We sell assembly robots from a catalogue to integrators who build lines for optics, electronics and medical parts. They keep asking for a clean-room SCARA robot arm, pedestal-mounted, and our range has none.

1. Reach 800 mm, vertical stroke 200 mm, payload 10 kg.
2. Trays lie 350 to 800 mm from the shoulder axis, over a 230° arc, from 80 mm above the mounting face to 80 mm below it. The tool turns 300° each way.
3. With light parts the tool reaches 7 m/s in plan and 1 m/s vertically. It may slow down for heavy loads.
4. Repeatability in plan ±0.03 mm.
5. For ISO class 4 rooms, wiped with alcohol. The room offers suction on a 6 mm tube.
6. Our pedestals have four M8 threads on a 150 mm square and two 6 mm dowels, 110 mm apart, along one side of it. Base and sockets stay within 250 x 200 mm.
7. No taller than 800 mm, and 30 kg at most, for two fitters.
8. Grippers clamp on a 25 h7 shaft over 25 mm. Their hoses need a 16 mm hole through it.
9. Our standard cabinet holds the drives and stop circuit. It gives 200 V servo power, 1,550 W in all, and 24 V, through two cables.
10. Customers need 15 signal lines (D-sub), one network line, two 6 mm air tubes and one 4 mm tube at the outer arm.
11. A power cut must not drop the tool; one person must be able to free it by hand. No homing run each morning.
12. 400 a year, at a works cost under €6,000 without the cabinet.

We mill, turn, grind and assemble in house. Regular suppliers do forging, sheet metal, moulding, extrusion, all common castings, welding, gear cutting, printing, coating and circuit boards.

---

**1. What 10 kg at 800 mm asks for**

The load tilts the shoulder with 10 × 9.81 × 0.8 = 78 N m and adds 10 × 0.8² = 6.4 kg m². With the arm itself I estimate 190 N m and 13 kg m², still to be tested. The vertical axis lifts the load and about 2 kg of its own: 12 × 9.81 = 118 N. At full reach ±0.03 mm is 8 arc seconds, so play in the joints decides the reducers.

**2. A long first link and a short second one**

The links are 525 and 275 mm. Folded to 150° they bring the tool in to 318 mm, inside the nearest tray. Two links of 400 mm would reach in to 207 mm, which nobody needs, and would raise the load's inertia at the elbow from 0.76 to 1.6 kg m².

**3. Shoulder and elbow without play**

A planetary gearbox with 3 arc minutes of play would let the tool wander 0.7 mm at 800 mm. I use strain wave reducers, whose crossed roller bearings also carry the arms.

- Shoulder: 750 W motor, size 25, 81:1 as mounted. At 330°/s the motor runs at 55 × 81 = 4,455 rpm. The joint gives 82 N m rated and 178 N m peak, so 178 / 13 = 14 rad/s² stretched out with full load.
- Elbow: 400 W motor, size 20, 50:1, giving 33 and 73 N m. At 720°/s the motor is at its 6,000 rpm limit.

The elbow motor stands on its own axis. Moving it to the base would save only 1.25 × 0.525² = 0.34 kg m² and put a long, elastic belt in the joint.

**4. One hollow shaft that lifts and turns**

A separate screw beside a splined shaft would be cheaper, but it pushes off centre and widens the outer arm. I choose a 25 mm ball screw spline with a 25 mm lead. Its 18 mm bore takes the gripper's hoses.

- Lift: a 200 W motor turns the screw nut through a 2:1 belt. It gives 280 N rated and 830 N peak against 118 N of weight. At 1,120 mm/s the motor runs at 5,376 rpm.
- Turn: a second 200 W motor drives a hollow size 20 reducer, 51:1, through a 1:1 belt. It gives 16 and 48 N m. The hole sets this size: the shaft needs a 27 mm bore. The peak lift puts only 830 × 0.025 / 2π = 3.3 N m on it.

Turning the spline also screws the shaft through its nut, so the lift motor follows to hold the height. Pulleys of 20 and 40 teeth, and 30 and 30, let both drives use the same 450 mm belt. Both motors sit on slotted steel plates with a tension screw.

**5. Keeping the shaft's particles inside**

Wipers alone would leave a greased shaft in the room. Bellows cover it above and below the outer arm. Their moving ends sit on ball bearings, so the tool's ±360° does not twist them. The upper bellows folds from 231 to 28 mm at the lower stop and closes solid at 21. As one bellows empties the other fills, through an 18 mm vent in the frame. Suction joins at the base's rear panel. Foam gaskets are squeezed by a third against hard stops.

**6. Leads that pass the joints by**

Leads through the joint centres would need hollow motors, or belts to hollow reducers, at shoulder and elbow, which the cost aim rules out. One 35 mm conduit arches from base to outer arm, with a swivel fitting at each end. Its leads are tied to a steel tab at both ends. Customer sockets sit on a panel on top of the outer arm. That panel stands on its own brackets, so the cover lifts off along the conduit with every lead connected.

**7. Stops, power cuts and mornings**

- Shoulder and elbow stop on 12 mm hardened pins under urethane caps, at ±131° and ±151°. The shoulder's peak torque puts 178 / 0.091 = 2 kN on a pin.
- The 25 mm lead lets the shaft fall, so a spring-applied brake sits on the lift motor's shaft. Its 1.3 N m hold 1.3 × 2 × 2π / 0.025 = 650 N, over five times the weight. A button on the outer arm releases it while the cabinet's 24 V is on. With the nut held, the weight still tries to turn the shaft with 118 × 0.025 / 2π = 0.5 N m, which only friction in the turning axis resists. Before release the turning axis must therefore get a spring-applied brake as well, on the reducer's side of its belt, as that belt can tear too.
- Multi-turn encoders keep their count from two lithium cells. One can be changed while the other works.

**8. Castings for the body, mouldings for the skin**

Milling the first arm from a 635 x 120 x 64 mm block would start with 13 kg of aluminium, and die-casting tools do not pay at 400 a year. So base, first arm and forearm frame are sand cast in A356 and milled only where they mate. The forearm cover and the housing round the spline nut are ABS: light at the far end and without seams to seal.

**Making**

- Sand casting: three A356 bodies, with draft, walls of 6 to 7.5 mm and bosses under the threads.
- Moulding: two ABS covers with walls of 2 to 3 mm. Steel sleeves take the screws' load.
- Turning: 6061 for the shoulder's flange, bearing seats, tower and pulleys; C45 for the spline sleeve, collars and shaft cap. Matching seats share one chucking.
- Laser cutting: S235 motor plates and washers, DC01 panels, brackets and tabs, 5052 lids, and the gaskets.
- Bought: motors, reducers, ball screw spline, brake, belts, bearings, bellows, conduit, sockets, pins and screws.

**Assembly and service**

1. Fit earth points, battery board and stop pins in the base.
2. Build the shoulder motor, flange and reducer on the bench and lower them in. Add top plate, harness and rear panel.
3. Bolt on the first arm and close its lid. Add the elbow reducer, frame and elbow motor.
4. Fit the hollow reducer, its belt and motor, then the tower for the screw nut.
5. Bring the shaft up from below in its spline nut and run on the screw nut. Tighten the nut's ring after a stroke by hand, so that it lines up.
6. Fit the lift drive, stop collars and lower housing.
7. Fit the user panel, then the cover, then the bellows.

For service, the rear panel comes 120 mm off on looped leads to reach the cells.

**Check against the brief**

1. Reach, stroke: met, 800 and 200 mm. Payload 10 kg: the rated lift covers the weight; the loads on the shoulder and elbow bearings and on the shaft's spline are to be tested.
2. Trays: met, 318 to 800 mm over 260°, from 98 mm above to 102 mm below the face. Tool: met, ±360°.
3. Speed: met by the drives' ratings. 5.76 × 0.8 + 12.57 × 0.275 = 8.06 m/s in plan, 1.12 m/s vertically.
4. Repeatability: to be tested.
5. ISO class 4, and how ABS, paint and bellows stand alcohol: to be tested. The 6 mm suction port is there.
6. Pedestal: met, four 9 mm holes on a 150 mm square and two 6 mm dowel holes 110 mm apart along one side. Base with sockets is 223 x 170 mm.
7. Height: met, 688 mm with the shaft raised. Mass: met, 25 kg.
8. Gripper: met, 31 mm of 25 h7 shaft with an 18 mm bore.
9. Supply: met. 750 + 400 + 200 + 200 = 1,550 W through one power and one signal receptacle.
10. Customer lines: met, with a 15-pole D-sub, an RJ45 socket, two unions for 6 mm tube and one for 4 mm on the outer arm.
11. Power cut: missed, as only friction in the turning axis keeps the load from screwing the shaft down through the braked nut. Hand release: met while the cabinet's 24 V is on, missed when that fails too. Restart without homing: met by the cells. The brake holds through the belt, so the belt needs regular inspection. As a belt can still tear, the lift brake must give way before release to one on the screw nut, with a hand release that works without current. Neither this brake nor the turning axis's has room so far: the input pulley ends 2 mm below the screw nut, and at the lower stop a bumper comes down on the nut's pulley. Still to be worked out are two hollow brakes, the way from the hand release to the nut, and how much taller tower, shaft and cover become, within the 800 - 688 = 112 mm that are left.
12. Cost: not costed. Parts and hours at 400 a year, with the brakes and stops still to come, must be priced against the €6,000 before release. Sand castings, laser-cut plates, shared belts and motors and the outside conduit serve it.

Weak spots, of which I accept the first two:

- With 10 kg and the elbow square, the load alone pulls on the elbow with 10 × 0.525 × 0.275 × 5.76² = 48 N m at full shoulder speed. With the forearm's share, I expect the shoulder to be held to about 300°/s.
- Stretched out with 10 kg, the shoulder bearing leaves an estimated 7 m/s² for the lift.
- The stops are meant for an overrun under power; whether pins, stop screws and bosses bear its 2 kN is still to be worked out. A crash at full speed and load brings ½ × 13 × 5.76² = 220 J, after which pins, stop screws and reducer are renewed. Nothing shows yet that the pins hold in such a crash, and an arm that breaks through could hit someone. Before release the stops of both joints must be changed, and tested, to catch it at full speed and load. Even a buffer that gives way by 20 mm with an even force would have to take 220 / 0.02 = 11 kN at the shoulder, over five times what the motor puts on a pin. Buffers, posts and the cast bosses that hold them are therefore still to be worked out together, for each joint.

The model does not yet have the changes due before release: it still has no brake on the turning axis, the lift brake on the motor's shaft with a release that needs current, and the present stops at shoulder and elbow.

design.py (build123d, millimetres) builds the pieces and their assembly, and ends with product, the parts list, where each made piece names the folder of its shop programs. Its other words: bodies: what moves as one, the first standing still; joins: how the copies of a body hold; joints: a tree, each at 0 in the pose drawn; stops: copies that meet at the end of a range; couples: gears, screws, belts and cables; springs: their two ends; cables: drawn only; order: each copy with the way it comes from, and how far; show: about six seconds of the product at work; stands: false if it is held, hung or bolted down; mounted: what a wall, door or bench holds; yearly: how many are made in a year; spec: the ratings, loads, sizes and flows of such a product; drives: what moves each axis; tools: tool points with their payload; unit: two parts of one bought reducer or screw. Part 1 of 4:

FILE: design.py
"""Four-axis cleanroom SCARA robot: 800 mm reach, 200 mm stroke, 10 kg payload."""

from functools import cache
from math import acos, asin, atan2, ceil, cos, degrees, hypot, pi, radians, sin, sqrt, tan
from typing import NamedTuple

from build123d import *


UP, DOWN, AHEAD, BACK = (0, 0, 1), (0, 0, -1), (1, 0, 0), (-1, 0, 0)
LEFT, RIGHT = (0, 1, 0), (0, -1, 0)
ON_FLOOR = (Align.CENTER, Align.CENTER, Align.MIN)
PITCH = {3: 0.5, 4: 0.7, 5: 0.8, 6: 1.0, 8: 1.25, 10: 1.5}  # ISO metric coarse
CLEAR = {3: 3.4, 4: 4.5, 5: 5.5, 6: 6.6, 8: 9.0, 10: 11.0}  # ISO 273 medium
CAP_HEAD = {3: (5.5, 2.5), 4: (7, 3), 5: (8.5, 4), 6: (10, 5), 8: (13, 6), 10: (16, 8)}  # ISO 4762: head, socket
DRILL_POINT = 0.3  # height of a 118 degree point, in diameters
LEAD_IN = 0.5
SLIP = 0.02  # taken off a spigot that slides into an H7 seat
TIGHT = 0.02  # taken off a seat that grips its key


class Holes(NamedTuple):
    """Like holes: tap, drill, ream, flat (a counterbore) or sink (90 degrees), from their mouths along way."""

    kind: str
    d: float
    spots: list
    depth: float
    way: tuple = DOWN
    through: bool = False


class Motor(NamedTuple):
    flange: float
    plate: float
    pilot: float
    pcd: float
    shaft: float
    reach: float
    key: float
    length: float


class Gear(NamedTuple):
    outside: float
    output: float
    ring: float
    height: float
    bore: float
    fixing_pcd: float
    output_pcd: float
    screw: int
    seals: tuple


def polar(r, angle, z=0):
    return (r * cos(radians(angle)), r * sin(radians(angle)), z)


def bolt_circle(pcd, count, z, start=0, x=0):
    return [(x + a, b, z) for a, b, _ in (polar(pcd / 2, start + k * 360 / count) for k in range(count))]


def both_sides(spots, z):
    return [(x, side * y, z) for x, y in spots for side in (1, -1)]


def clearance(taps, z, depth, way=DOWN):
    """The clearance holes, in a plate whose face lies at z, for the screws of those tapped holes."""
    return Holes("drill", CLEAR[taps.d], [(x, y, z) for x, y, _ in taps.spots], depth, way, True)


# Axes
LINK_1, LINK_2, STROKE = 525, 275, 200
J1_LIMIT, J2_LIMIT, J4_LIMIT = 130, 150, 360
J1_POSE, J2_POSE = -100, 100  # from straight ahead, which is -x
J1_STOP, J2_STOP, J3_OVERRUN = 131, 151, 3  # where the cushions are first touched; J3 runs so far past each end of its stroke
J1_NARROWED = 20  # each J1 stop screw has a second hole, which takes this off its side of the range
J1_RATIO, J2_RATIO, J4_RATIO, LEAD = 81, 50, 51, 25
ARM_Z, FOREARM_Z, QUILL_Z = 181, 255, 98  # undersides above the floor
STOCK, CAST_DRAFT, CAST_FILLET = 2, 1.5, 3
ZERO_MARK = (2.5, 1.5, 5)  # width, depth, height; at zero one gauge blade enters the mark on each side of J1 or J2

# Stop posts of J1 and J2: hardened dowel pins ISO 8734 m6, pressed into cast bosses, under polyurethane caps; the heads of class 12.9 screws meet them
POST_PIN, POST_GRIP, POST_VENT, POST_D, CUSHION_TOP, CUSHION_GRIP = 12, 0.03, 4, 20, 1, 0.4
J1_POST_L, J1_POST_H, J1_STOP_SCREW = 40, 12, 10  # the pin's length, the cap's height, the screw's thread
J2_POST_L, J2_POST_H, J2_STOP_SCREW = 32, 8, 8

# Gaskets of closed-cell EPDM, squeezed by a third against a hard stop: a rebate, or a steel sleeve round each screw
FOAM_T, GASKET, REBATE, FOAM_PLAY = 1.5, 1, 3.5, 0.2
LIMITER, LIMITER_HOLE, FLAT_WASHER = (4.3, 6, 4), 6.2, (4.3, 9, 0.8)  # bore, outside, length
ROOF_LIMITER, ROOF_LIMITER_HOLE = (3.2, 4.5, 3), 4.7  # on each standoff of the user panel, so that its screw does not crush the cover

# Servo motors with 80 and 60 flanges
MOTOR_750 = Motor(80, 8, 70, 90, 19, 35, 6, 118)
MOTOR_400 = Motor(60, 7, 50, 70, 14, 30, 5, 100)
MOTOR_200 = MOTOR_400._replace(length=78)
PILOT_H, SHOULDER_H, KEY_L, SHAFT_TAP = 3, 4, 20, 10
ENCODER_D, ENCODER_H = 46, 20
SOCKET_H, PLUG_L, PLUG_W, POWER_SOCKET = 4, 11, 14, 14

# Strain wave units of sizes 25 and 20, each with a crossed roller bearing
SIZE_25 = Gear(110, 85, 24, 34, 61, 102, 77, 4, (90, 66))
SIZE_20 = Gear(90, 70, 20, 29, 49, 84, 62, 3, (74, 53))
FIXING_SCREWS, OUTPUT_SCREWS, OUTPUT_START, REGISTER = 12, 16, 11.25, 2
CORD, GROOVE_DEPTH, GROOVE_W = 1.5, 1.2, 2
WASHER_D, WASHER_T, WASHER_PCD = 34, 4, 26
END_WASHER_D, END_WASHER_T = 20, 3
WASHER_HOLES = Holes("drill", CLEAR[3], bolt_circle(WASHER_PCD, 3, WASHER_T, 60), WASHER_T, DOWN, True)

# Base
BASE_H, BASE_R, NOSE_X, BASE_REAR, BASE_WALL, BASE_CORNER = 164, 63, 3, 138, 6, 5
COLLAR_R, COLLAR_Z, COLLAR_BLEND = 66, 148, 9
FOOT_FRONT, FOOT_REAR, FOOT_HALF, FOOT_T, FOOT_CORNER = -61, 140, 85, 13, 12
FOOT_DRAFT = 1  # the foot's top falls to each side
BOLT_X, BOLT_SQUARE, SPOT_Z = -47, 150, 10
FLOOR_T, CEILING_Z, REAR_WALL, BASE_BORE = 9, 148, 12, 108
TOP_WINDOW = (105, 52, 60)  # middle, length, width
REAR_WINDOW = (84, 82, 108)  # middle, width, height
REAR_PAD, PAD_RISE, WINDOW_CORNER = (114, 134), 0.5, 9
CONDUIT_X, POST_SPOT = 112, (80, 44)
POST_BOSS, POST_BOSS_Z = 26, 132  # under the ceiling
TOP_PLATE_T, TOP_PLATE_FRONT, TOP_PLATE_REAR, TOP_PLATE_HALF = 4, 69, 136, 59
BOARD_X, BOARD_SIZE, BOARD_T, BOARD_LIFT = 87, (64, 66), 1.6, 6
FLOOR_HOLES = Holes("drill", 9, both_sides([(BOLT_X, BOLT_SQUARE / 2), (BOLT_X + BOLT_SQUARE, BOLT_SQUARE / 2)], 0), FOOT_T, UP, True)  # for M8
FLOOR_SPOTS = Holes("flat", 18, [(x, y, FOOT_T) for x, y, _ in FLOOR_HOLES.spots], FOOT_T - SPOT_Z)
DOWEL_HOLES = Holes("ream", 6, both_sides([(BOLT_X, 55)], 0), FOOT_T, UP, True)
RING_TAPS = Holes("tap", 5, bolt_circle(121, 8, BASE_H, 22.5), 9.5)
TOP_TAPS = Holes("tap", 4, both_sides([(98, 53), (127, 53)], BASE_H), 8)
POST_SEATS = Holes("ream", POST_PIN - POST_GRIP, both_sides([POST_SPOT], BASE_H), J1_POST_L + CUSHION_TOP - J1_POST_H - TOP_PLATE_T)
POST_VENTS = Holes("drill", POST_VENT, POST_SEATS.spots, BASE_H - POST_BOSS_Z, DOWN, True)
REAR_TAPS = Holes("tap", 4, [(BASE_REAR, y, REAR_WINDOW[0] + z) for y in (-49, 49) for z in (-58, 0, 58)], 7.5, BACK)
BOARD_TAPS = Holes("tap", 3, both_sides([(87, 22), (114, 22)], 0), FLOOR_T, UP, True)
BASE_EARTH_TAPS = Holes("tap", 4, both_sides([(36, 22)], 0), FLOOR_T, UP, True)
EARTH_SPOTS = Holes("flat", 22, [(x, y, FLOOR_T) for x, y, _ in BASE_EARTH_TAPS.spots], 2)  # left bare of paint
BOARD_HOLES = Holes("drill", 3.2, [(x - BOARD_X, y, BOARD_T) for x, y, _ in BOARD_TAPS.spots], BOARD_T, DOWN, True)
BOARD_PLUG, CELL_SPOTS = (28, 0), [(-21.5, 0), (13.5, 0)]
HOLDER_PEGS = Holes("drill", 2.6, [(x + k * 6, y + k * 23.25, BOARD_T) for x, y in CELL_SPOTS for k in (-1, 1)], BOARD_T, DOWN, True)  # for Keystone 2460 AA holders

# J1 ring: the motor's adapter flange
RING_D, RING_H, RING_SPIGOT, RING_PLAY = 133, 17, 3, 0.15
RING_Z = BASE_H - RING_SPIGOT
RING_SEAT = RING_H - REGISTER
RING_SECTION = [(MOTOR_750.pilot / 2, GROOVE_DEPTH, 0.3), (MOTOR_750.pilot / 2 + GROOVE_W, GROOVE_DEPTH), (MOTOR_750.pilot / 2 + GROOVE_W, 0), ((BASE_BORE - RING_PLAY) / 2, 0, LEAD_IN),
                ((BASE_BORE - RING_PLAY) / 2, RING_SPIGOT), (RING_D / 2, RING_SPIGOT, LEAD_IN), (RING_D / 2, RING_H, 1), (SIZE_25.outside / 2, RING_H, LEAD_IN), (SIZE_25.outside / 2, RING_SEAT), (MOTOR_750.pilot / 2, RING_SEAT, LEAD_IN)]
RING_HOLES = clearance(RING_TAPS, RING_H, RING_H - RING_SPIGOT)
RING_COUNTERBORES = Holes("flat", 9, RING_HOLES.spots, 5.5)
RING_GEAR_TAPS = Holes("tap", 4, bolt_circle(SIZE_25.fixing_pcd, FIXING_SCREWS, RING_SEAT), 7.5)
RING_MOTOR_TAPS = Holes("tap", 5, bolt_circle(MOTOR_750.pcd, 4, 0, 45), 9.5, UP)

# Plates of the base, and what passes through them: (thread, x, y) in the plate
PANEL_T, REAR_PANEL = 2, (110, 130)
POWER, SIGNAL = (28, -20.5, -31), (28, 20.5, -31)
REAR_NETWORK, REAR_DSUB, EXHAUST, REAR_EARTH = (20, 24, 1), (-18, 1), (12, -30, 24), (4, 2, -12)
REAR_AIR = [(12, -10, 24), (12, 10, 24), (10, 30, 24)]  # for 6, 6 and 4 tube
DSUB_PITCH, DSUB_CUTOUT, DSUB_FLANGE_T = 33.3, (27.4, 11), 1  # DA-15 to IEC 60807
JACK_POST, CAP_GRIP = (3, 5, 5, 6), 0.15  # thread, across flats, height, stud; the dust cap's stretch
STUD_D, STUD_L, CLINCH_POST = 4, 12, (3, 4.2, 4)  # self-clinching M4 stud and M3 standoff
CONDUIT_D, FITTING_THREAD, FITTING_BORE, FITTING_H = 35, 32, 26, 64
FITTING_COLLAR_H = 21  # the sleeve above it turns in this collar, so that J1 does not twist the conduit
SWIVEL_H, SWIVEL_FLATS, SWIVEL_FLATS_Z, ELBOW_R, ELBOW_ANGLE, ELBOW_L = 19, 38, 9, 28, 45, 35
LATCH_WINDOW, LATCH_FROM_END = (2, 7, 4), 18  # where the clip that locks the conduit shows
SWIVEL_POSE = 180 - J2_POSE + 12  # the elbow looks at the base's fitting
SWIVEL_RANGE, SWIVEL_TOOTH = (-90, 254), 8  # a tooth on each half keeps the leads from winding up; at the first the elbow lies along the cover's window
TERMINAL_T, TERMINAL_BARREL = 0.8, (7, 9)  # ring terminals of the earth leads: thickness, where the barrel starts and its height
LOCK_WASHER = (4.3, 8, 0.5)  # DIN 6798, pressed flat

# Strain relief at each end of the conduit: a tab under the fitting's nut, whose ear sits on the plate's earth stud and whose tongue takes a tie round the leads
TAB_T, TAB_D, TAB_W, TAB_REACH, TAB_ANGLE, TAB_L = 1.5, 37, 12, 22, 115, 19
TAB_EAR_R, TAB_EAR_ANGLE, TAB_EAR_W = 26, 60, 11
TAB_EAR, TAB_STUD = polar(TAB_EAR_R, TAB_EAR_ANGLE, TAB_T), polar(TAB_EAR_R, 180 - TAB_EAR_ANGLE)[:2]  # in the tab, and in the plate from its fitting
TOP_STUD_HOLE = Holes("drill", STUD_D, [(CONDUIT_X + TAB_STUD[0], TAB_STUD[1], TOP_PLATE_T)], TOP_PLATE_T, DOWN, True)
TAB_NECK, TAB_NOTCH, TAB_NOTCH_AT = 6, 6, 13.5
TAB_TONGUE = Pos(TAB_REACH, 0, 2 * TAB_T) * Rot(0, -TAB_ANGLE, 0) * Pos(0, 0, -2 * TAB_T)
TIE_W, TIE_T, TIE_Z = 3.6, 1.2, 14.4

# First arm
ARM_H, SHOULDER_R, ELBOW_END_R, ARM_DRAFT, ARM_EDGE = 64, 60, 50, 1.3, 2.5
ARM_WALL, ARM_RIB, ARM_CORNER, ARM_POCKET_X, ELBOW_DECK = 6, 4.5, 5, 64, 15
FIRST_CELL, J1_STOP_BOSS, J2_STOP_BOSS, J2_STOP_BOSS_Z = (16, 66), 20, 18, 38
RIB_START, RIB_BAY, NODE_INSETS = 90, 94, (5, 8, 8, 8, 5)  # a zig-zag rib from wall to wall stiffens it against twist
ARM_NODES = [(x, (-1) ** k * (SHOULDER_R + (ELBOW_END_R - SHOULDER_R) * x / LINK_1 - inset)) for k, inset in enumerate(NODE_INSETS) for x in [RIB_START + k * RIB_BAY]]
ARM_RIBS = (ARM_NODES[0][0], ARM_NODES[-1][0])  # straight across
GEAR_BORE, GEAR_BORE_H, ARM_DECK_T, WELL_D = 112, 25, 10, 92
ARM_SEAT = RING_Z + RING_SEAT + SIZE_25.height - ARM_Z
LID_D, LID_T, BELLY_T, BELLY_INSET, LID_GAP = 108, 3, 2, 2.5, 0.3
POST_R, POST_ANGLE = hypot(*POST_SPOT), 180 - degrees(atan2(POST_SPOT[1], POST_SPOT[0]))
J1_STOP_SPOTS = [polar(POST_R, POST_ANGLE - limit - 2 * degrees(asin((POST_D + CAP_HEAD[J1_STOP_SCREW][0]) / 4 / POST_R)))[:2] for limit in (J1_STOP, J1_STOP - J1_NARROWED)]
J2_POST_R = 59
J2_STOP_SPOT = polar(J2_POST_R, J2_STOP + 2 * degrees(asin((POST_D + CAP_HEAD[J2_STOP_SCREW][0]) / 4 / J2_POST_R)))[:2]
ARM_OUTPUT_HOLES = Holes("drill", CLEAR[4], bolt_circle(SIZE_25.output_pcd, OUTPUT_SCREWS, ARM_SEAT + ARM_DECK_T, OUTPUT_START), ARM_DECK_T, DOWN, True)
LID_TAPS = Holes("tap", 3, bolt_circle(98, 4, ARM_H - LID_T, 45), 6)
LID_HOLES = clearance(LID_TAPS, LID_T, LID_T)
LID_SINKS = Holes("sink", 6.8, LID_HOLES.spots, 3.4)
ARM_USER_TAPS = Holes("tap", 5, both_sides([(66, 16)], ARM_H), 8)
ARM_GEAR_TAPS = Holes("tap", 3, bolt_circle(SIZE_20.fixing_pcd, FIXING_SCREWS, ARM_H - REGISTER, x=LINK_1), 6.5)
ARM_J2_STOP_TAPS = Holes("tap", J2_STOP_SCREW, both_sides([(LINK_1 + J2_STOP_SPOT[0], J2_STOP_SPOT[1])], ARM_H), 18)
ARM_J1_STOP_TAPS = Holes("tap", J1_STOP_SCREW, both_sides(J1_STOP_SPOTS, BELLY_T), 26, UP)
BELLY_TAPS = Holes("tap", 4, [(x, y, BELLY_T) for x, y in (*ARM_NODES[1:-1], (ARM_RIBS[1], 0))], 8, UP)

# Forearm frame: x runs from the elbow to the quill, z from its underside
FRAME_H, FRAME_WALL, FRAME_FLOOR, FRAME_DRAFT, NOSE_R = 69, 7.5, 7, 1.2, 64
FRAME_PLAN = [(-54, 51, 38), (100, 77, 200), (165, 77, 120), (218, NOSE_R, 120)]  # corners of one side: x, y, radius
FRAME_REAR = FRAME_H * tan(radians(FRAME_DRAFT)) - FRAME_PLAN[0][0]  # behind the elbow, at the underside
J2_MARK = (LINK_1 - FRAME_REAR - 8, LINK_1 - FRAME_REAR + ZERO_MARK[1])  # on the first arm, under the frame's own
J2_POST_BOSS, J2_POST_BOSS_H = 24, 30
FLUTES, FLUTE_R = [(-3, 50), (222, 55)], 6.5
FIN_X, FIN_L, FIN_H, FIN_T, FIN_PITCH, FINS, RAMP_L = 103, 136, 7, 3.5, 9, 6, 30
J2_FACE = ARM_Z + ARM_H - REGISTER - FOREARM_Z
J2_SEAT = J2_FACE + SIZE_20.height
J2_POCKET_D, J2_POCKET_H, J2_DECK, J2_DECK_FRONT = 94, 13, 31, 53
J4_SEAT, J4_BORE, J4_DECK_REAR = 11, 76, 220
J4_FACE, J4_DECK = J4_SEAT + SIZE_20.ring, J4_SEAT + REGISTER

# HTD 5M belts, 10 wide, and their pulleys
BELT_PITCH, BELT_TEETH, BELT_W, BELT_BACK, PITCH_LINE = 5, 90, 10, 1.7, 0.57
BELT_TOOTH_W, BELT_TOOTH_H, BELT_FILLET = 3.05, 2.06, 0.43
TOOTH_ROOT, TOOTH_SINK, TOOTH_FLARE, TOOTH_TIP = 1.6, 0.6, 6, 0.5  # the groove: its root's radius, that centre's depth, the flanks' angle, the tips' radius
TOOTH_FACE, PULLEY_FLANGE_T = 12.5, 1.5
LIFT_FLANGE_T = 2.5  # it keeps the belt's edge off the lift plate
LIFT_TEETH, NUT_TEETH, ROLL_TEETH = 20, 40, 30
MOTOR_Y, LIFT_FACE, ROLL_FACE = 33, 97, 78


def pitch_radius(teeth):
    return teeth * BELT_PITCH / (2 * pi)


def tip_radius(teeth):
    return pitch_radius(teeth) - PITCH_LINE


def centre_distance(small, large):
    free, rise = (BELT_TEETH - (small + large) / 2) * BELT_PITCH, pitch_radius(large) - pitch_radius(small)
    return (free + sqrt(free**2 - 8 * rise**2)) / 4


LIFT_CENTRES, ROLL_CENTRES = centre_distance(LIFT_TEETH, NUT_TEETH), centre_distance(ROLL_TEETH, ROLL_TEETH)
LIFT_ANGLE, ROLL_ANGLE = -degrees(asin(MOTOR_Y / LIFT_CENTRES)), degrees(asin(MOTOR_Y / ROLL_CENTRES))
LIFT_X, ROLL_X = LINK_2 - LIFT_CENTRES * cos(radians(LIFT_ANGLE)), LINK_2 - ROLL_CENTRES * cos(radians(ROLL_ANGLE))
SHAFT_R, HUB_L = MOTOR_200.shaft / 2, MOTOR_200.reach + 0.5 - SHOULDER_H
TOOTHED_L = TOOTH_FACE + PULLEY_FLANGE_T
KEYWAY_TO, KEY_PLAY = SHAFT_R + 2.3, 0.02  # DIN 6885
LIFT_PULLEY_SECTION = [(SHAFT_R, 0, LEAD_IN), (18, 0), (18, LIFT_FLANGE_T), (tip_radius(LIFT_TEETH), LIFT_FLANGE_T), (tip_radius(LIFT_TEETH), TOOTHED_L, LEAD_IN), (SHAFT_R, TOOTHED_L, LEAD_IN)]
ROLL_PULLEY_SECTION = [(SHAFT_R, 0, LEAD_IN), (13, 0, LEAD_IN), (13, HUB_L - TOOTHED_L), (26, HUB_L - TOOTHED_L), (26, HUB_L - TOOTH_FACE), (tip_radius(ROLL_TEETH), HUB_L - TOOTH_FACE),
                       (tip_radius(ROLL_TEETH), HUB_L, LEAD_IN), (SHAFT_R, HUB_L, LEAD_IN)]
LIFT_BELT_Z = LIFT_FACE + SHOULDER_H + PULLEY_FLANGE_T + (TOOTH_FACE - BELT_W) / 2
ROLL_BELT_Z = ROLL_FACE - SHOULDER_H - HUB_L + (TOOTH_FACE - BELT_W) / 2

# Sliding motor plates, their posts and the brake
PLATE_T, PLATE_REAR, PLATE_FRONT, PLATE_SLIDE = 5, -50, 51, 2
PLATE_SLOTS = [(-42, 21), (-42, -21), (43, -9)]
PLATE_TAPS = Holes("tap", 5, bolt_circle(MOTOR_200.pcd, 4, PLATE_T, 45), PLATE_T, DOWN, True)
POST_TOP_D, LUG_X, LUG_L, LUG_H = 13, 55, 10, 8
PLATE_SEATS = [(LIFT_X, 1, LIFT_FACE), (ROLL_X, -1, ROLL_FACE - PLATE_T)]  # x, side, level
LIFT_PLATE_HOLES = Holes("drill", CLEAR[5], PLATE_TAPS.spots[:3], PLATE_T, DOWN, True)
LIFT_PLATE_TAP = PLATE_TAPS._replace(spots=PLATE_TAPS.spots[3:])

# Brake mount: its spigot shares one H7 bore of the lift plate with the motor's pilot, and its register centres the brake
BRAKE_D, BRAKE_H, BRAKE_SEAT = 56, 19, 20
MOUNT_D, MOUNT_FLATS, MOUNT_SPIGOT, MOUNT_BORE, MOUNT_DECK, MOUNT_HOLE = 79, 64, 1.4, 39, 14, 26
MOUNT_H = BRAKE_SEAT + REGISTER
MOUNT_FLARE = degrees(asin((pitch_radius(NUT_TEETH) - pitch_radius(LIFT_TEETH)) / LIFT_CENTRES))  # its gate opens as the belt does
MOUNT_SECTION = [(MOUNT_BORE / 2, -MOUNT_SPIGOT, 0.3), ((MOTOR_200.pilot - SLIP) / 2, -MOUNT_SPIGOT, 0.3), ((MOTOR_200.pilot - SLIP) / 2, 0), (MOUNT_D / 2, 0, LEAD_IN), (MOUNT_D / 2, MOUNT_H, LEAD_IN),
                 (BRAKE_D / 2, MOUNT_H, LEAD_IN), (BRAKE_D / 2, BRAKE_SEAT), (MOUNT_HOLE / 2, BRAKE_SEAT, LEAD_IN), (MOUNT_HOLE / 2, MOUNT_DECK), (MOUNT_BORE / 2, MOUNT_DECK)]
MOUNT_TAPS = Holes("tap", 5, [(x, y, 0) for x, y, _ in LIFT_PLATE_HOLES.spots], 10, UP)
BRAKE_TAPS = Holes("tap", 4, bolt_circle(48, 3, BRAKE_SEAT, LIFT_ANGLE), 8)

# Harness brackets
BRACKET_X, BRACKET_L, BRACKET_Y, BRACKET_T, BRACKET_FOOT, BRACKET_TOP = 28, 36, 36, 2, 14, 14
BRACKET_HOLE_X, BRACKET_FOOT_Y, BRACKET_TOP_Y = 11, 9.5, -9

FRAME_OUTPUT_HOLES = Holes("drill", CLEAR[3], bolt_circle(SIZE_20.output_pcd, OUTPUT_SCREWS, J2_DECK, OUTPUT_START), J2_DECK - J2_SEAT, DOWN, True)
FRAME_COUNTERBORES = Holes("flat", 6, FRAME_OUTPUT_HOLES.spots, 4)
FRAME_MOTOR_TAPS = Holes("tap", 5, bolt_circle(MOTOR_400.pcd, 4, J2_DECK, 45), 8.5)
FRAME_BRACKET_TAPS = Holes("tap", 4, both_sides([(BRACKET_X + k * BRACKET_HOLE_X, BRACKET_Y + BRACKET_FOOT_Y) for k in (-1, 1)], J2_DECK), 7.5)
FRAME_EARTH_TAPS = Holes("tap", 4, both_sides([(46, 20)], J2_DECK), 9)  # on milled seats, left bare of paint
FRAME_COVER_TAPS = Holes("tap", 4, both_sides(FLUTES, FRAME_H), 9.5)
FRAME_PLATE_TAPS = Holes("tap", 4, [(x + a, side * (MOTOR_Y + b), z) for x, side, z in PLATE_SEATS for a, b in PLATE_SLOTS], 9)
FRAME_TENSION_TAPS = Holes("tap", 4, [(x + LUG_X + LUG_L, side * (MOTOR_Y + PLATE_SLOTS[2][1]), z + PLATE_T / 2) for x, side, z in PLATE_SEATS], LUG_L, BACK, True)
FRAME_GEAR_TAPS = Holes("tap", 3, bolt_circle(SIZE_20.fixing_pcd, FIXING_SCREWS, 0, ROLL_ANGLE + 15, LINK_2), J4_SEAT, UP, True)
FRAME_POST_SEAT = Holes("ream", POST_PIN - POST_GRIP, [(J2_POST_R, 0, 0)], J2_POST_L + CUSHION_TOP - J2_POST_H, UP)
FRAME_POST_VENT = Holes("drill", POST_VENT, FRAME_POST_SEAT.spots, J2_POST_BOSS_H, UP, True)
FRAME_VENT = Holes("drill", 18, [(206, 0, 0)], FRAME_FLOOR, UP, True)  # the lower bellows breathes through it into the upper one

# J4: input cap, hollow shaft on two 6807 bearings, spline sleeve
BEARING_6807, BEARING_6805, END_FLOAT = (35, 47, 7), (25, 37, 7), 0.2
BEARING_RING_T, SEAL_RECESS = 1.4, 0.3
CAP_D, CAP_T, CAP_BOSS, CAP_LIP = 98, 10, 70, 42
CAP_SECTION = [(SIZE_20.outside / 2, -REGISTER, LEAD_IN), (CAP_D / 2, -REGISTER, LEAD_IN), (CAP_D / 2, CAP_T, LEAD_IN), ((CAP_BOSS - SLIP) / 2, CAP_T), ((CAP_BOSS - SLIP) / 2, CAP_T + REGISTER, LEAD_IN),
               (CAP_LIP / 2, CAP_T + REGISTER, LEAD_IN), (CAP_LIP / 2, BEARING_6807[2]), (BEARING_6807[1] / 2, BEARING_6807[2]), (BEARING_6807[1] / 2, 0, LEAD_IN), (SIZE_20.outside / 2, 0)]
CAP_HOLES = Holes("drill", CLEAR[3], bolt_circle(SIZE_20.fixing_pcd, FIXING_SCREWS, CAP_T, 15), CAP_T, DOWN, True)
CAP_COUNTERBORES = Holes("flat", 6, CAP_HOLES.spots, 6)
CAP_TAPS = Holes("tap", 4, both_sides([polar(42, a)[:2] for a in (60, 120)], CAP_T), CAP_T, DOWN, True)
SLEEVE_D, SLEEVE_T = 74, 20
SLEEVE_Z = J4_FACE - SIZE_20.height - SLEEVE_T
SPLINE_D, SPLINE_L, SPLINE_SPIGOT, SPLINE_FLANGE, SPLINE_FLANGE_T, SPLINE_PCD = 42, 65, 6, 62, 9, 52
SLEEVE_SECTION = [(SPLINE_D / 2, 0, LEAD_IN), (SLEEVE_D / 2, 0, LEAD_IN), (SLEEVE_D / 2, SLEEVE_T + REGISTER, 0.3), (SIZE_20.output / 2, SLEEVE_T + REGISTER, 0.3), (SIZE_20.output / 2, SLEEVE_T),
                  (BEARING_6807[1] / 2, SLEEVE_T, LEAD_IN), (BEARING_6807[1] / 2, SLEEVE_T - BEARING_6807[2] - END_FLOAT), (SPLINE_D / 2, SLEEVE_T - BEARING_6807[2] - END_FLOAT)]
SLEEVE_HOLES = Holes("drill", CLEAR[3], bolt_circle(SIZE_20.output_pcd, OUTPUT_SCREWS, 0, OUTPUT_START), SLEEVE_T, UP, True)
SLEEVE_COUNTERBORES = Holes("flat", 6, SLEEVE_HOLES.spots, 6, UP)
SLEEVE_TAPS = Holes("tap", 5, bolt_circle(SPLINE_PCD, 4, 0, 45), 8, UP)
INPUT_PULLEY_Z = J4_FACE + BEARING_6807[2]
INPUT_PULLEY_L = ROLL_FACE - SHOULDER_H - HUB_L + TOOTH_FACE - INPUT_PULLEY_Z
INPUT_R, INPUT_FLAT = BEARING_6807[0] / 2, 0.5
INPUT_PULLEY_SECTION = [(INPUT_R, 0, 0.3), (19.5, 0, 0.3), (19.5, INPUT_PULLEY_L - TOOTHED_L), (26, INPUT_PULLEY_L - TOOTHED_L), (26, INPUT_PULLEY_L - TOOTH_FACE), (tip_radius(ROLL_TEETH), INPUT_PULLEY_L - TOOTH_FACE),
                        (tip_radius(ROLL_TEETH), INPUT_PULLEY_L, LEAD_IN), (INPUT_R, INPUT_PULLEY_L, LEAD_IN)]
SET_SCREW_Z, SET_SCREW_ANGLES = INPUT_PULLEY_L - TOOTH_FACE / 2, (0, 120)
INPUT_PULLEY_TAPS = [Holes("tap", 3, [polar(tip_radius(ROLL_TEETH), a, SET_SCREW_Z)], 7, polar(-1, a), True) for a in SET_SCREW_ANGLES]

# J3: nut tower, rotary ball screw nut of size 2525 and its pulley
TOWER_H, TOWER_FOOT_H, BELT_GATE, BELT_GATE_H = 47, 28, 56, 21
TOWER_Z = J4_FACE + CAP_T
NUT_RING_D, NUT_RING_L, NUT_FLANGE, NUT_FLANGE_T, NUT_D, NUT_ABOVE, NUT_BELOW = 66, 20, 86, 7, 50, 16.5, 26
NUT_FLOAT = 0.4  # the quill lines the nut up with the spline; the ring's screws are tightened after a stroke by hand
TOWER_SECTION = [(CAP_BOSS / 2, 0, LEAD_IN), (CAP_D / 2, 0, LEAD_IN), (CAP_D / 2, TOWER_H, LEAD_IN), ((NUT_RING_D + NUT_FLOAT) / 2, TOWER_H, LEAD_IN), ((NUT_RING_D + NUT_FLOAT) / 2, BELT_GATE_H + 1),
                 (CAP_BOSS / 2, BELT_GATE_H + 1)]
TOWER_HOLES = clearance(CAP_TAPS, 0, TOWER_FOOT_H, UP)
TOWER_COUNTERBORES = Holes("flat", 8, [(x, y, TOWER_H) for x, y, _ in CAP_TAPS.spots], TOWER_H - TOWER_FOOT_H)
TOWER_TAPS = Holes("tap", 5, bolt_circle(75, 6, TOWER_H, 30), 11)
NUT_PULLEY_Z = TOWER_Z + TOWER_H + NUT_ABOVE - REGISTER
NUT_PULLEY_SECTION = [(NUT_D / 2, 0, LEAD_IN), (tip_radius(NUT_TEETH), 0, LEAD_IN), (tip_radius(NUT_TEETH), TOOTH_FACE), (34, TOOTH_FACE), (34, TOOTHED_L), (13, TOOTHED_L, 0.3), (13, REGISTER), (NUT_D / 2, REGISTER)]
NUT_TAPS = Holes("tap", 5, bolt_circle(38, 6, NUT_ABOVE), 9)
NUT_PULLEY_HOLES = clearance(NUT_TAPS, TOOTHED_L, TOOTHED_L - REGISTER)
NUT_PULLEY_COUNTERBORES = Holes("flat", 9, NUT_PULLEY_HOLES.spots, 5.5)

# Quill, from its tool end (25 h7), with collars, bellows rings and bellows
QUILL_D, QUILL_BORE, QUILL_L, TOOL_L = 25, 18, 590, 31
TOOL_FLAT, TOOL_FLAT_L, TOOL_DIMPLE = 1, 18, 4
BALL_TRACK, TRACK_R, TRACK_FROM = 1.6, 12.9, 64  # below the tracks the quill is plain, so that the lower bearing seals on it
JOURNAL_D, JOURNAL_L, JOURNAL_FLAT = 22, 27, 0.5  # at the top they run out on a journal, over which both nuts go on
STOP_COLLAR_D, STOP_COLLAR_H, STOP_NOSE_D, STOP_NOSE, BUMPER_T, SLIT = 40, 10, 32, 1.2, 5, 1.5  # each collar's nose bears on a circlip
END_COLLAR_D, END_COLLAR_H, END_NOSE_D, END_NOSE = 38, 10, 27.2, 5.6
STOP_CLAMP, END_CLAMP = (4, 16, 4, 7.3), (3, 15.7, 4, 6)  # screw, its distance from the axis, its seat, counterbore
STOP_COLLAR_L, END_COLLAR_L = STOP_COLLAR_H + STOP_NOSE, END_COLLAR_H + END_NOSE
STOP_COLLAR_SECTION = [(QUILL_D / 2, 0, LEAD_IN), (STOP_COLLAR_D / 2, 0, LEAD_IN), (STOP_COLLAR_D / 2, STOP_COLLAR_H, LEAD_IN), (STOP_NOSE_D / 2, STOP_COLLAR_H), (STOP_NOSE_D / 2, STOP_COLLAR_L), (QUILL_D / 2, STOP_COLLAR_L, 0.3)]
END_COLLAR_RIM = [(END_COLLAR_D / 2, 0, LEAD_IN), (END_COLLAR_D / 2, END_COLLAR_H, LEAD_IN), (END_NOSE_D / 2, END_COLLAR_H), (END_NOSE_D / 2, END_COLLAR_L)]
END_COLLAR_SECTION = [(QUILL_D / 2, 0, LEAD_IN), *END_COLLAR_RIM, (QUILL_D / 2, END_COLLAR_L, 0.3)]
QUILL_CAP_SECTION = [(JOURNAL_D / 2, 0, LEAD_IN), *END_COLLAR_RIM, ((QUILL_D - SLIP / 2) / 2, END_COLLAR_L), ((QUILL_D - SLIP / 2) / 2, JOURNAL_L, LEAD_IN), (JOURNAL_D / 2, JOURNAL_L, 0.3)]
QUILL_CAP_ANGLES = (60, 180)
QUILL_CAP_TAPS = [Holes("tap", 4, [polar(END_COLLAR_D / 2, a, END_COLLAR_H / 2)], (END_COLLAR_D - JOURNAL_D) / 2 + 0.5, polar(-1, a), True) for a in QUILL_CAP_ANGLES]
LOWER_STOP = FOREARM_Z + SLEEVE_Z - SPLINE_L - J3_OVERRUN - QUILL_Z  # the bumpers' faces
UPPER_STOP = FOREARM_Z + NUT_PULLEY_Z + TOOTHED_L + STROKE + J3_OVERRUN - QUILL_Z
CUFF_D, CUFF_L, CUFF_T, NECK_D, BELLOWS_D, FOLDS = 48, 13, 1, 58, 84, 19
FOLD_T, CREASE_GAP = 0.35, 0.2  # the wall, and the room inside a closed crease
BELLOWS_CLOSED = 2 * FOLDS * (FOLD_T + CREASE_GAP)
BORE_CLIP, CLIP_GROOVE = (39, 32.5, 28.2, 1.5), (39, 1.6)  # DIN 472 37: across its groove, its rim and its lugs, and thickness; the groove
SHAFT_CLIP, SHAFT_GROOVE = (23.9, 28.6, 32.7, 1.2), (23.9, 1.3)  # DIN 471 25
BEARING_IN, RING_LIP_D = 3 + CLIP_GROOVE[1], 35  # DIN 472 leaves 3 beside the groove
BEARING_TO = BEARING_IN + BEARING_6805[2]
CUFF_SQUEEZE, RING_LAND = 0.2, 3  # the cuff stops on the land, and the band closes on both
LAND_R = CUFF_D / 2 + CUFF_T - CUFF_SQUEEZE
BELLOWS_RING_SECTION = [(BEARING_6805[1] / 2, 0, 0.3), (LAND_R, 0, LEAD_IN), (LAND_R, RING_LAND), (CUFF_D / 2, RING_LAND), (CUFF_D / 2, CUFF_L, 1), (RING_LIP_D / 2, CUFF_L, 0.3), (RING_LIP_D / 2, BEARING_TO), (BEARING_6805[1] / 2, BEARING_TO)]
RING_FROM_COLLAR = END_COLLAR_L - BEARING_IN
LOWER_RING, UPPER_RING = TOOL_L + RING_FROM_COLLAR, QUILL_L - RING_FROM_COLLAR
CAP_GROOVE_Z, UPPER_CLIP = RING_FROM_COLLAR + BEARING_TO, UPPER_STOP + BUMPER_T + STOP_COLLAR_L
BAND_T, BAND_H, BAND_EAR = 2, 12, 9

# Forearm cover, z from its rim
COVER_Z, COVER_INSET, COVER_WALL, COVER_DRAFT, COVER_H = FRAME_H + GASKET, 4, 3, 1.2, 131
RIDGE_X, ROOF_SLOPE, ROOF_EDGE, CREASE_R = 97, 19.5, 10, 3
ROOF = [(-62, 47, 51, 95), (RIDGE_X, 39, 70, 92), (160, 40, 71, 74), (222, 40, 63, 60), (285, 42, 61, 49), (345, 46, 66, 31)]  # x, half width of the top, y and z of the bevel's foot
TURRET_TOP, TURRET_BASE_R, TURRET_BASE_Z, TURRET_WALL = 108, 36, 45, 2
COVER_WINDOW = (-23, 167, 23)  # from, to, half width
COVER_HOLES = Holes("drill", LIMITER_HOLE, both_sides(FLUTES, COVER_WALL), COVER_WALL, DOWN, True)

# User panel: it stands on the harness brackets under the cover's window, so the cover lifts along the conduit with every lead left on
USER_PANEL, PANEL_OPENING = (-34, 87, 33, 6), (-24, 76, 23.5, 12)  # of the panel and of its gasket's hole: rear edge, length down the slope, half width, corner
PANEL_BEND_R, PANEL_FOAM_T, PANEL_GAP = 2, 3, CLINCH_POST[2] - PANEL_T
PANEL_DEPTH = COVER_WALL + PANEL_GAP + PANEL_T
PANEL_Z, PANEL_RIDGE = COVER_H - PANEL_DEPTH, RIDGE_X - PANEL_DEPTH * tan(radians(ROOF_SLOPE / 2))
PANEL_SETBACK = PANEL_BEND_R * tan(radians(ROOF_SLOPE / 2))
LAMP, BUTTON, TOP_AIR = (16, 40, 0), (12, 80, -10), [(12, 62, 10), (12, 62, -10), (10, 80, 10)]
TOP_DSUB, TOP_NETWORK = 23, (20, 56, 4)  # down the slope
PANEL_REAR_SCREWS, PANEL_SLOPE_SCREWS = [(-27, 28)], [(23, 28), (80, 28)]
BRACKET_STUDS = both_sides([(BRACKET_X + k * BRACKET_HOLE_X, BRACKET_Y + BRACKET_TOP_Y) for k in (-1, 1)], PANEL_T)
BRACKET_H = COVER_Z + PANEL_Z - J2_DECK
SLOPE = Pos(PANEL_RIDGE, 0, 0) * Rot(0, ROOF_SLOPE, 0)  # the panel's sloping part, from its level part
INTO_SLOPE = (-sin(radians(ROOF_SLOPE)), 0, -cos(radians(ROOF_SLOPE)))


def roof_holes(d, level, depth, z=0):
    """The holes round the window, so far above the underside of the user panel, which lies at z."""
    sloping = [tuple((Pos(0, 0, z) * SLOPE * Pos(p)).position) for p in both_sides(PANEL_SLOPE_SCREWS, level)]
    return [Holes("drill", d, both_sides(PANEL_REAR_SCREWS, z + level), depth, DOWN, True), Holes("drill", d, sloping, depth, INTO_SLOPE, True)]


COVER_ROOF_HOLES = roof_holes(ROOF_LIMITER_HOLE, PANEL_DEPTH, COVER_WALL, PANEL_Z)
PANEL_POST_HOLES = roof_holes(CLINCH_POST[1], PANEL_T, PANEL_T)
PANEL_STUD_HOLES = Holes("drill", STUD_D, [(*TAB_STUD, PANEL_T), *BRACKET_STUDS], PANEL_T, DOWN, True)
REAR_STUD_HOLE = Holes("drill", STUD_D, [(*REAR_EARTH[1:], PANEL_T)], PANEL_T, DOWN, True)

# Teal housing, hanging from z = 0 about the quill
TEAL_R, TEAL_WALL, TEAL_DRAFT, TEAL_STEP, TEAL_H, NECK_Z = 44, 2.5, 2, 18, 31, 50
LOBE_X, LOBE_R, LOBE_H, LOBE_ROOT, KEEL_R, KEEL_FROM, KEEL_SLOPE = -93, 25, 14, 42.5, 15, -50, 17
TEAL_MARK_Z, TEAL_MARK_R, TEAL_MARK_DEPTH = 9, 1.3, 0.8  # at zero of J4 the quill's flat faces this groove
TEAL_EARS, EAR_R, EAR_T, TEAL_GASKET_W = [(0, 49), (-72, 36)], 6, 3, 4.5
FRAME_TEAL_TAPS = Holes("tap", 4, both_sides([(LINK_2 + x, y) for x, y in TEAL_EARS], 0), J4_DECK, UP, True)


def chamfered(section):
    """A half section (r, z, chamfer) as its plain corners."""
    corners = []
    for before, (r, z, *edge), after in zip([section[-1], *section], section, [*section[1:], section[0]]):
        for a, b, *_ in (before, after) if edge else ():
            part = edge[0] / hypot(a - r, b - z)
            corners.append((r + (a - r) * part, z + (b - z) * part))
        if not edge:
            corners.append((r, z))
    return corners


def upright(section):
    with BuildSketch(Plane.XZ) as sketch:
        Polygon(*chamfered(section), align=None)
    return sketch.sketch


def seat(d, z, depth, way=-1, x=0):
    """A bore with a lead-in, from its mouth at z."""
    with BuildPart() as bore:
        revolve(upright([(0, z), (d / 2 + LEAD_IN, z), (d / 2, z + way * LEAD_IN), (d / 2, z + way * depth), (0, z + way * depth)]), Axis.Z)
    return Pos(x, 0, 0) * bore.part


def drilled_size(holes):
    """The drill that goes before a tap or a reamer."""
    return round(holes.d - (PITCH[holes.d] if holes.kind == "tap" else 0.2 * (holes.kind == "ream")) + 1e-6, 1)


def drilled_depth(holes):
    if holes.through or holes.kind not in ("tap", "ream"):
        return holes.depth
    return holes.depth + (2 * PITCH[holes.d] if holes.kind == "tap" else 1)


def cutters(*groups):
    """What drills, taps and counterbores take away."""
    solids = []
    for holes in groups:
        r, depth = holes.d / 2, holes.depth
        if holes.kind == "sink":
            tip = [(0, r)]
        elif holes.through or holes.kind == "flat":
            tip = [(r, depth), (0, depth)]
        else:
            core = drilled_size(holes) / 2
            tip = [(r, depth), (core, depth), (core, drilled_depth(holes)), (0, drilled_depth(holes) + 2 * core * DRILL_POINT)]
        tool = Solid.revolve(upright([(0, 0), (r, 0), *tip]).face(), 360, Axis.Z)
        solids += [Plane(spot, z_dir=holes.way).location * tool for spot in holes.spots]
    return solids


def link_plan(r0, r1, length, z=0):
    """Two circles and their tangents."""
    lean = degrees(acos((r0 - r1) / abs(length)))
    way = 1 if length > 0 else -1
    (a, b, _), (c, d, _) = polar(r0, lean), polar(r1, lean)
    with BuildSketch(Plane.XY.offset(z)) as plan:
        with BuildLine():
            ThreePointArc((way * a, b), (-way * r0, 0), (way * a, -b))
            Line((way * a, -b), (length + way * c, -d))
            ThreePointArc((length + way * c, -d), (length + way * r1, 0), (length + way * c, d))
            Line((length + way * c, d), (way * a, b))
        make_face()
    return plan.sketch


def at_level(builder, z):
    return builder.edges().filter_by_position(Axis.Z, z - 0.1, z + 0.1)


def drafted_post(spot, d, z0, z1):
    """A cast boss of d at its free end z1."""
    way = 1 if z1 > z0 else -1
    return Solid.make_cone(d / 2 + abs(z1 - z0) * tan(radians(CAST_DRAFT)), d / 2, abs(z1 - z0), Plane((spot[0], spot[1], z0), z_dir=(0, 0, way)))


def drafted_pad(x, y, length, width, z0, z1, corner=2):
    """A cast rib or pad of that size at its free end z1."""
    grow = 2 * abs(z1 - z0) * tan(radians(CAST_DRAFT))
    with BuildPart() as pad:
        with BuildSketch(Plane((x, y, z0))):
            RectangleRounded(length + grow, width + grow, corner + grow / 2)
        extrude(amount=z1 - z0, taper=CAST_DRAFT)
    return pad.part


def zero_mark(start, end, z, height):
    """A slot along x that reaches from start to end."""
    with BuildPart() as mark:
        with BuildSketch(Plane(((start + end) / 2, 0, z))):
            SlotOverall(abs(end - start), ZERO_MARK[0])
        extrude(amount=height)
    return mark.part


# ---- Base


def base_plan(inset, rear, z, draft=0):
    half = BASE_R - inset
    corner = rear - half * tan(radians(draft))
    with BuildSketch(Plane.XY.offset(z)) as plan:
        Polygon((NOSE_X, -half), (corner, -half), (rear, 0), (corner, half), (NOSE_X, half), align=None)
        fillet([plan.vertices().sort_by_distance((corner, y, 0))[0] for y in (-half, half)], CAST_FILLET if inset else BASE_CORNER)
        with Locations((NOSE_X, 0)):
            Circle(half)
    return plan.sketch


def foot_plan(grow=0):
    with BuildSketch() as plan:
        with Locations(((FOOT_FRONT + FOOT_REAR) / 2, 0)):
            RectangleRounded(FOOT_REAR - FOOT_FRONT + 2 * grow, 2 * (FOOT_HALF + grow), FOOT_CORNER + grow)
    return plan.sketch


def top_window(grow=0):
    with BuildSketch(Plane.XY.offset(BASE_H)) as window:
        with Locations((TOP_WINDOW[0], 0)):
            RectangleRounded(TOP_WINDOW[1] + 2 * grow, TOP_WINDOW[2] + 2 * grow, WINDOW_CORNER + grow)
    return window.sketch


def rear_window(grow=0):
    with BuildSketch(Plane.YZ.offset(BASE_REAR)) as window:
        with Locations((0, REAR_WINDOW[0])):
            RectangleRounded(REAR_WINDOW[1] + 2 * grow, REAR_WINDOW[2] + 2 * grow, WINDOW_CORNER + grow)
    return window.sketch


def base_outside(stock=0):
    """The solid body on its foot; stock lies on the machined faces."""
    wide = FOOT_HALF + 10
    fall = FOOT_T - wide * tan(radians(FOOT_DRAFT))
    with BuildPart() as body:
        with BuildSketch(Plane.YZ.offset(FOOT_FRONT - 10)):
            Polygon((-wide, -stock), (wide, -stock), (wide, fall), (0, FOOT_T), (-wide, fall), align=None)
        extrude(amount=FOOT_REAR - FOOT_FRONT + 25)
        extrude(base_plan(0, BASE_REAR - PAD_RISE, 0, FOOT_DRAFT), amount=BASE_H + stock)
        fillet(body.edges(Select.NEW).filter_by_position(Axis.Z, fall, FOOT_T + 1), 3)
        with BuildSketch(Plane.YZ.offset(BASE_REAR + stock)):
            y, z = REAR_PAD[0] / 2, REAR_PAD[1] / 2
            side = z - y * tan(radians(FOOT_DRAFT))
            Polygon(*[(a, REAR_WINDOW[0] + b) for a, b in ((0, -z), (y, -side), (y, side), (0, z), (-y, side), (-y, -side))], align=None)
        extrude(amount=-REAR_WALL)
        extrude(Pos(0, 0, -stock) * foot_plan(stock), amount=BASE_H + 2 * stock, mode=Mode.INTERSECT)
        revolve(upright([(0, COLLAR_Z - COLLAR_BLEND), (BASE_R - NOSE_X - 1, COLLAR_Z - COLLAR_BLEND), (COLLAR_R, COLLAR_Z), (COLLAR_R, BASE_H + stock), (0, BASE_H + stock)]), Axis.Z)
    return body.part


def base_room():
    with BuildPart() as room:
        extrude(base_plan(BASE_WALL, BASE_REAR - REAR_WALL, FLOOR_T), amount=CEILING_Z - FLOOR_T)
        fillet(room.edges().group_by(Axis.Z)[0] + room.edges().group_by(Axis.Z)[-1], 2.9)
        add([drafted_pad(x, y + side * POST_BOSS / 2, POST_BOSS, 2 * POST_BOSS, CEILING_Z + 1, POST_BOSS_Z, 12) for (x, y, _), side in zip(POST_SEATS.spots, (1, -1))], mode=Mode.SUBTRACT)
        fillet(room.edges(Select.NEW), 2)
    return room.part


def make_base():
    with BuildPart() as base:
        add(base_outside())
        add(base_room(), mode=Mode.SUBTRACT)
        add(seat(BASE_BORE, BASE_H, BASE_H - CEILING_Z + 3), mode=Mode.SUBTRACT)
        extrude(top_window(), amount=CEILING_Z - BASE_H - 3, mode=Mode.SUBTRACT)
        extrude(rear_window(), amount=-REAR_WALL, mode=Mode.SUBTRACT)
        for rebate in (top_window(REBATE), rear_window(REBATE)):
            extrude(rebate, amount=-GASKET, mode=Mode.SUBTRACT)
        add(cutters(FLOOR_SPOTS, EARTH_SPOTS, POST_SEATS), mode=Mode.SUBTRACT)
        with Locations(*POST_SEATS.spots):
            add(seat(POST_SEATS.d, 0, 2 * LEAD_IN), mode=Mode.SUBTRACT)
        add(cutters(FLOOR_HOLES, DOWEL_HOLES, RING_TAPS, TOP_TAPS, POST_VENTS, REAR_TAPS, BOARD_TAPS, BASE_EARTH_TAPS), mode=Mode.SUBTRACT)
    return base.part

def make_j1_ring():
    with BuildPart() as ring:
        revolve(upright(RING_SECTION), Axis.Z)
        add(cutters(RING_COUNTERBORES), mode=Mode.SUBTRACT)
        add(cutters(RING_HOLES, RING_GEAR_TAPS, RING_MOTOR_TAPS), mode=Mode.SUBTRACT)
        add(zero_mark(SHOULDER_R - ZERO_MARK[1], RING_D / 2 + 3, RING_H, -ZERO_MARK[1]), mode=Mode.SUBTRACT)
    return ring.part


def make_top_plate():
    with BuildPart() as plate:
        with BuildSketch():
            with Locations(((TOP_PLATE_FRONT + TOP_PLATE_REAR) / 2, 0)):
                RectangleRounded(TOP_PLATE_REAR - TOP_PLATE_FRONT, 2 * TOP_PLATE_HALF, 4)
            add(bulkhead_holes((FITTING_THREAD, CONDUIT_X, 0), *[(POST_PIN, x, y) for x, y, _ in POST_SEATS.spots]), mode=Mode.SUBTRACT)
        extrude(amount=TOP_PLATE_T)
        add(cutters(clearance(TOP_TAPS, TOP_PLATE_T, TOP_PLATE_T), TOP_STUD_HOLE), mode=Mode.SUBTRACT)
    return plate.part


def make_window_gasket(length, width):
    with BuildPart() as gasket:
        with BuildSketch():
            grow = REBATE - FOAM_PLAY
            RectangleRounded(length + 2 * grow, width + 2 * grow, WINDOW_CORNER + grow)
            RectangleRounded(length, width, WINDOW_CORNER, mode=Mode.SUBTRACT)
        extrude(amount=FOAM_T)
    return gasket.part


def make_top_gasket():
    return make_window_gasket(*TOP_WINDOW[1:])


def make_rear_gasket():
    return make_window_gasket(*REAR_WINDOW[1:])


def bulkhead_holes(*fittings):
    with BuildSketch() as holes:
        for thread, x, y in fittings:
            with Locations((x, y)):
                Circle((thread + 0.4) / 2)
    return holes.sketch


def dsub_holes(place):
    return Holes("drill", 3.1, [tuple((place * Pos(k * DSUB_PITCH / 2, 0, PANEL_T)).position) for k in (-1, 1)], PANEL_T, tuple(-Plane(place).z_dir), True)


REAR_DSUB_HOLES = dsub_holes(Pos(*REAR_DSUB))
TOP_DSUB_PLACE = SLOPE * Pos(TOP_DSUB, 0, 0) * Rot(0, 0, 90)
TOP_DSUB_HOLES = dsub_holes(TOP_DSUB_PLACE)


def make_rear_panel():
    with BuildPart() as panel:
        with BuildSketch():
            RectangleRounded(*REAR_PANEL, 4)
            with Locations(*[(y, z - REAR_WINDOW[0]) for _, y, z in REAR_TAPS.spots]):
                Circle(CLEAR[4] / 2, mode=Mode.SUBTRACT)
            add(bulkhead_holes(POWER, SIGNAL, REAR_NETWORK, EXHAUST, *REAR_AIR), mode=Mode.SUBTRACT)
            with Locations(REAR_DSUB):
                RectangleRounded(*DSUB_CUTOUT, 2, mode=Mode.SUBTRACT)
        extrude(amount=PANEL_T)
        add(cutters(REAR_DSUB_HOLES, REAR_STUD_HOLE), mode=Mode.SUBTRACT)
    return panel.part


def tie_tab_faces():
    """The ring up to the bend, and the tongue beyond it."""
    with BuildSketch() as ring:
        Circle(TAB_D / 2)
        Rectangle(TAB_REACH, TAB_W, align=(Align.MIN, Align.CENTER))
        with PolarLocations(TAB_EAR_R / 2, 1, TAB_EAR_ANGLE):
            SlotCenterToCenter(TAB_EAR_R, TAB_EAR_W)
        add(bulkhead_holes((FITTING_THREAD, 0, 0), (STUD_D, *TAB_EAR[:2])), mode=Mode.SUBTRACT)
    with BuildSketch() as tongue:
        Rectangle(TAB_L, TAB_W, align=(Align.MIN, Align.CENTER))
        with Locations(*both_sides([(TAB_NOTCH_AT, TAB_W / 2)], 0)):
            RectangleRounded(TAB_NOTCH, TAB_W - TAB_NECK, 0.5, mode=Mode.SUBTRACT)
    return ring.sketch, tongue.sketch


def make_tie_tab():
    ring, tongue = tie_tab_faces()
    with BuildPart() as tab:
        extrude(ring, amount=TAB_T)
        revolve(tab.faces().sort_by(Axis.X)[-1], Axis((TAB_REACH, 0, 2 * TAB_T), RIGHT), TAB_ANGLE)
        extrude(TAB_TONGUE * tongue, amount=TAB_T)
    return tab.part


def make_battery_board():
    with BuildPart() as board:
        Box(*BOARD_SIZE, BOARD_T, align=ON_FLOOR)
        add(cutters(BOARD_HOLES, HOLDER_PEGS), mode=Mode.SUBTRACT)
    return board.part


# ---- First arm


def arm_plan(inset=0, z=0):
    return link_plan(SHOULDER_R - inset, ELBOW_END_R - inset, LINK_1, z)


def arm_mouth(inset, start, corner):
    with BuildSketch() as plan:
        add(arm_plan(inset))
        with Locations((start, 0)):
            Rectangle(2 * LINK_1, 4 * SHOULDER_R, align=(Align.MIN, Align.CENTER), mode=Mode.INTERSECT)
        fillet(plan.vertices().group_by(Axis.X)[0], corner)
    return plan.sketch


def belly_plan(gap=0):
    """The underside's opening with its ledge."""
    return arm_mouth(BELLY_INSET + gap, ARM_POCKET_X - 3 + gap, 9 - gap)


def arm_outside(stock=0):
    """The arm as a solid; stock lies under its rim."""
    with BuildPart() as body:
        extrude(arm_plan(-stock * tan(radians(ARM_DRAFT)), -stock), amount=ARM_H + stock, taper=ARM_DRAFT)
        fillet(body.edges().group_by(Axis.Z)[-1], ARM_EDGE)
    return body.part


def arm_pockets():
    """The cells between the ribs, open below."""
    roof, slant = ARM_H - ARM_WALL, ARM_RIB / sqrt(2)
    with BuildSketch() as mouths:
        add(arm_mouth(ARM_WALL, ARM_POCKET_X, ARM_CORNER))
        Rectangle(2 * RIB_START + ARM_RIB, 4 * SHOULDER_R, mode=Mode.SUBTRACT)
        with Locations((ARM_RIBS[1], 0)):
            Rectangle(ARM_RIB, 4 * SHOULDER_R, mode=Mode.SUBTRACT)
            Circle(BELLY_TAPS.d + 1.5, mode=Mode.SUBTRACT)
        Polygon(*[(x, y - slant) for x, y in ARM_NODES], *[(x, y + slant) for x, y in ARM_NODES[::-1]], align=None, mode=Mode.SUBTRACT)
        with Locations((J1_STOP_SPOTS[0][0], 0)):
            SlotCenterToCenter(2 * J1_STOP_SPOTS[0][1], J1_STOP_BOSS, rotation=90, mode=Mode.SUBTRACT)
        fillet(mouths.vertices(), ARM_CORNER)
        with Locations((ARM_POCKET_X, 0)):
            RectangleRounded(*FIRST_CELL, ARM_CORNER, align=(Align.MIN, Align.CENTER))
    with BuildPart() as pockets:
        *cells, elbow = mouths.faces().sort_by(Axis.X)
        for faces, top in ((cells, roof), ([elbow], ARM_H - ELBOW_DECK)):
            extrude(faces, amount=top, dir=UP, taper=CAST_DRAFT)
            fillet(at_level(pockets, top), CAST_FILLET)
        for taps, d, z in ((ARM_USER_TAPS, 14, ARM_H - ELBOW_DECK - 2), (ARM_J2_STOP_TAPS, J2_STOP_BOSS, J2_STOP_BOSS_Z)):
            add([drafted_post(spot, d, roof + 1, z) for spot in taps.spots], mode=Mode.SUBTRACT)
    return pockets.part


def make_first_arm():
    _, depth, height = ZERO_MARK
    with BuildPart() as arm:
        add(arm_outside())
        add(arm_pockets(), mode=Mode.SUBTRACT)
        extrude(belly_plan(), amount=BELLY_T, mode=Mode.SUBTRACT)
        add(seat(GEAR_BORE, 0, GEAR_BORE_H, 1), mode=Mode.SUBTRACT)
        add(seat(SIZE_25.output, GEAR_BORE_H, ARM_SEAT - GEAR_BORE_H, 1), mode=Mode.SUBTRACT)
        add(seat(LID_D, ARM_H, LID_T), mode=Mode.SUBTRACT)
        with Locations((0, 0, ARM_SEAT + ARM_DECK_T)):
            Cylinder(WELL_D / 2, ARM_H, align=ON_FLOOR, mode=Mode.SUBTRACT)
        add(seat(SIZE_20.outside, ARM_H, REGISTER, x=LINK_1), mode=Mode.SUBTRACT)
        add([zero_mark(-SHOULDER_R - 3, depth - SHOULDER_R, 0, height), zero_mark(*J2_MARK, ARM_H, -depth)], mode=Mode.SUBTRACT)
        add(cutters(ARM_OUTPUT_HOLES, LID_TAPS, ARM_USER_TAPS, ARM_GEAR_TAPS, ARM_J2_STOP_TAPS, ARM_J1_STOP_TAPS, BELLY_TAPS), mode=Mode.SUBTRACT)
    return arm.part


def make_arm_lid():
    with BuildPart() as lid:
        Cylinder(LID_D / 2 - LID_GAP, LID_T, align=ON_FLOOR)
        add(cutters(LID_HOLES), mode=Mode.SUBTRACT)
        add(cutters(LID_SINKS), mode=Mode.SUBTRACT)
    return lid.part


def make_belly_plate():
    with BuildPart() as plate:
        extrude(belly_plan(LID_GAP), amount=BELLY_T)
        add(cutters(clearance(BELLY_TAPS, BELLY_T, BELLY_T), clearance(ARM_J1_STOP_TAPS, BELLY_T, BELLY_T)), mode=Mode.SUBTRACT)
    return plate.part
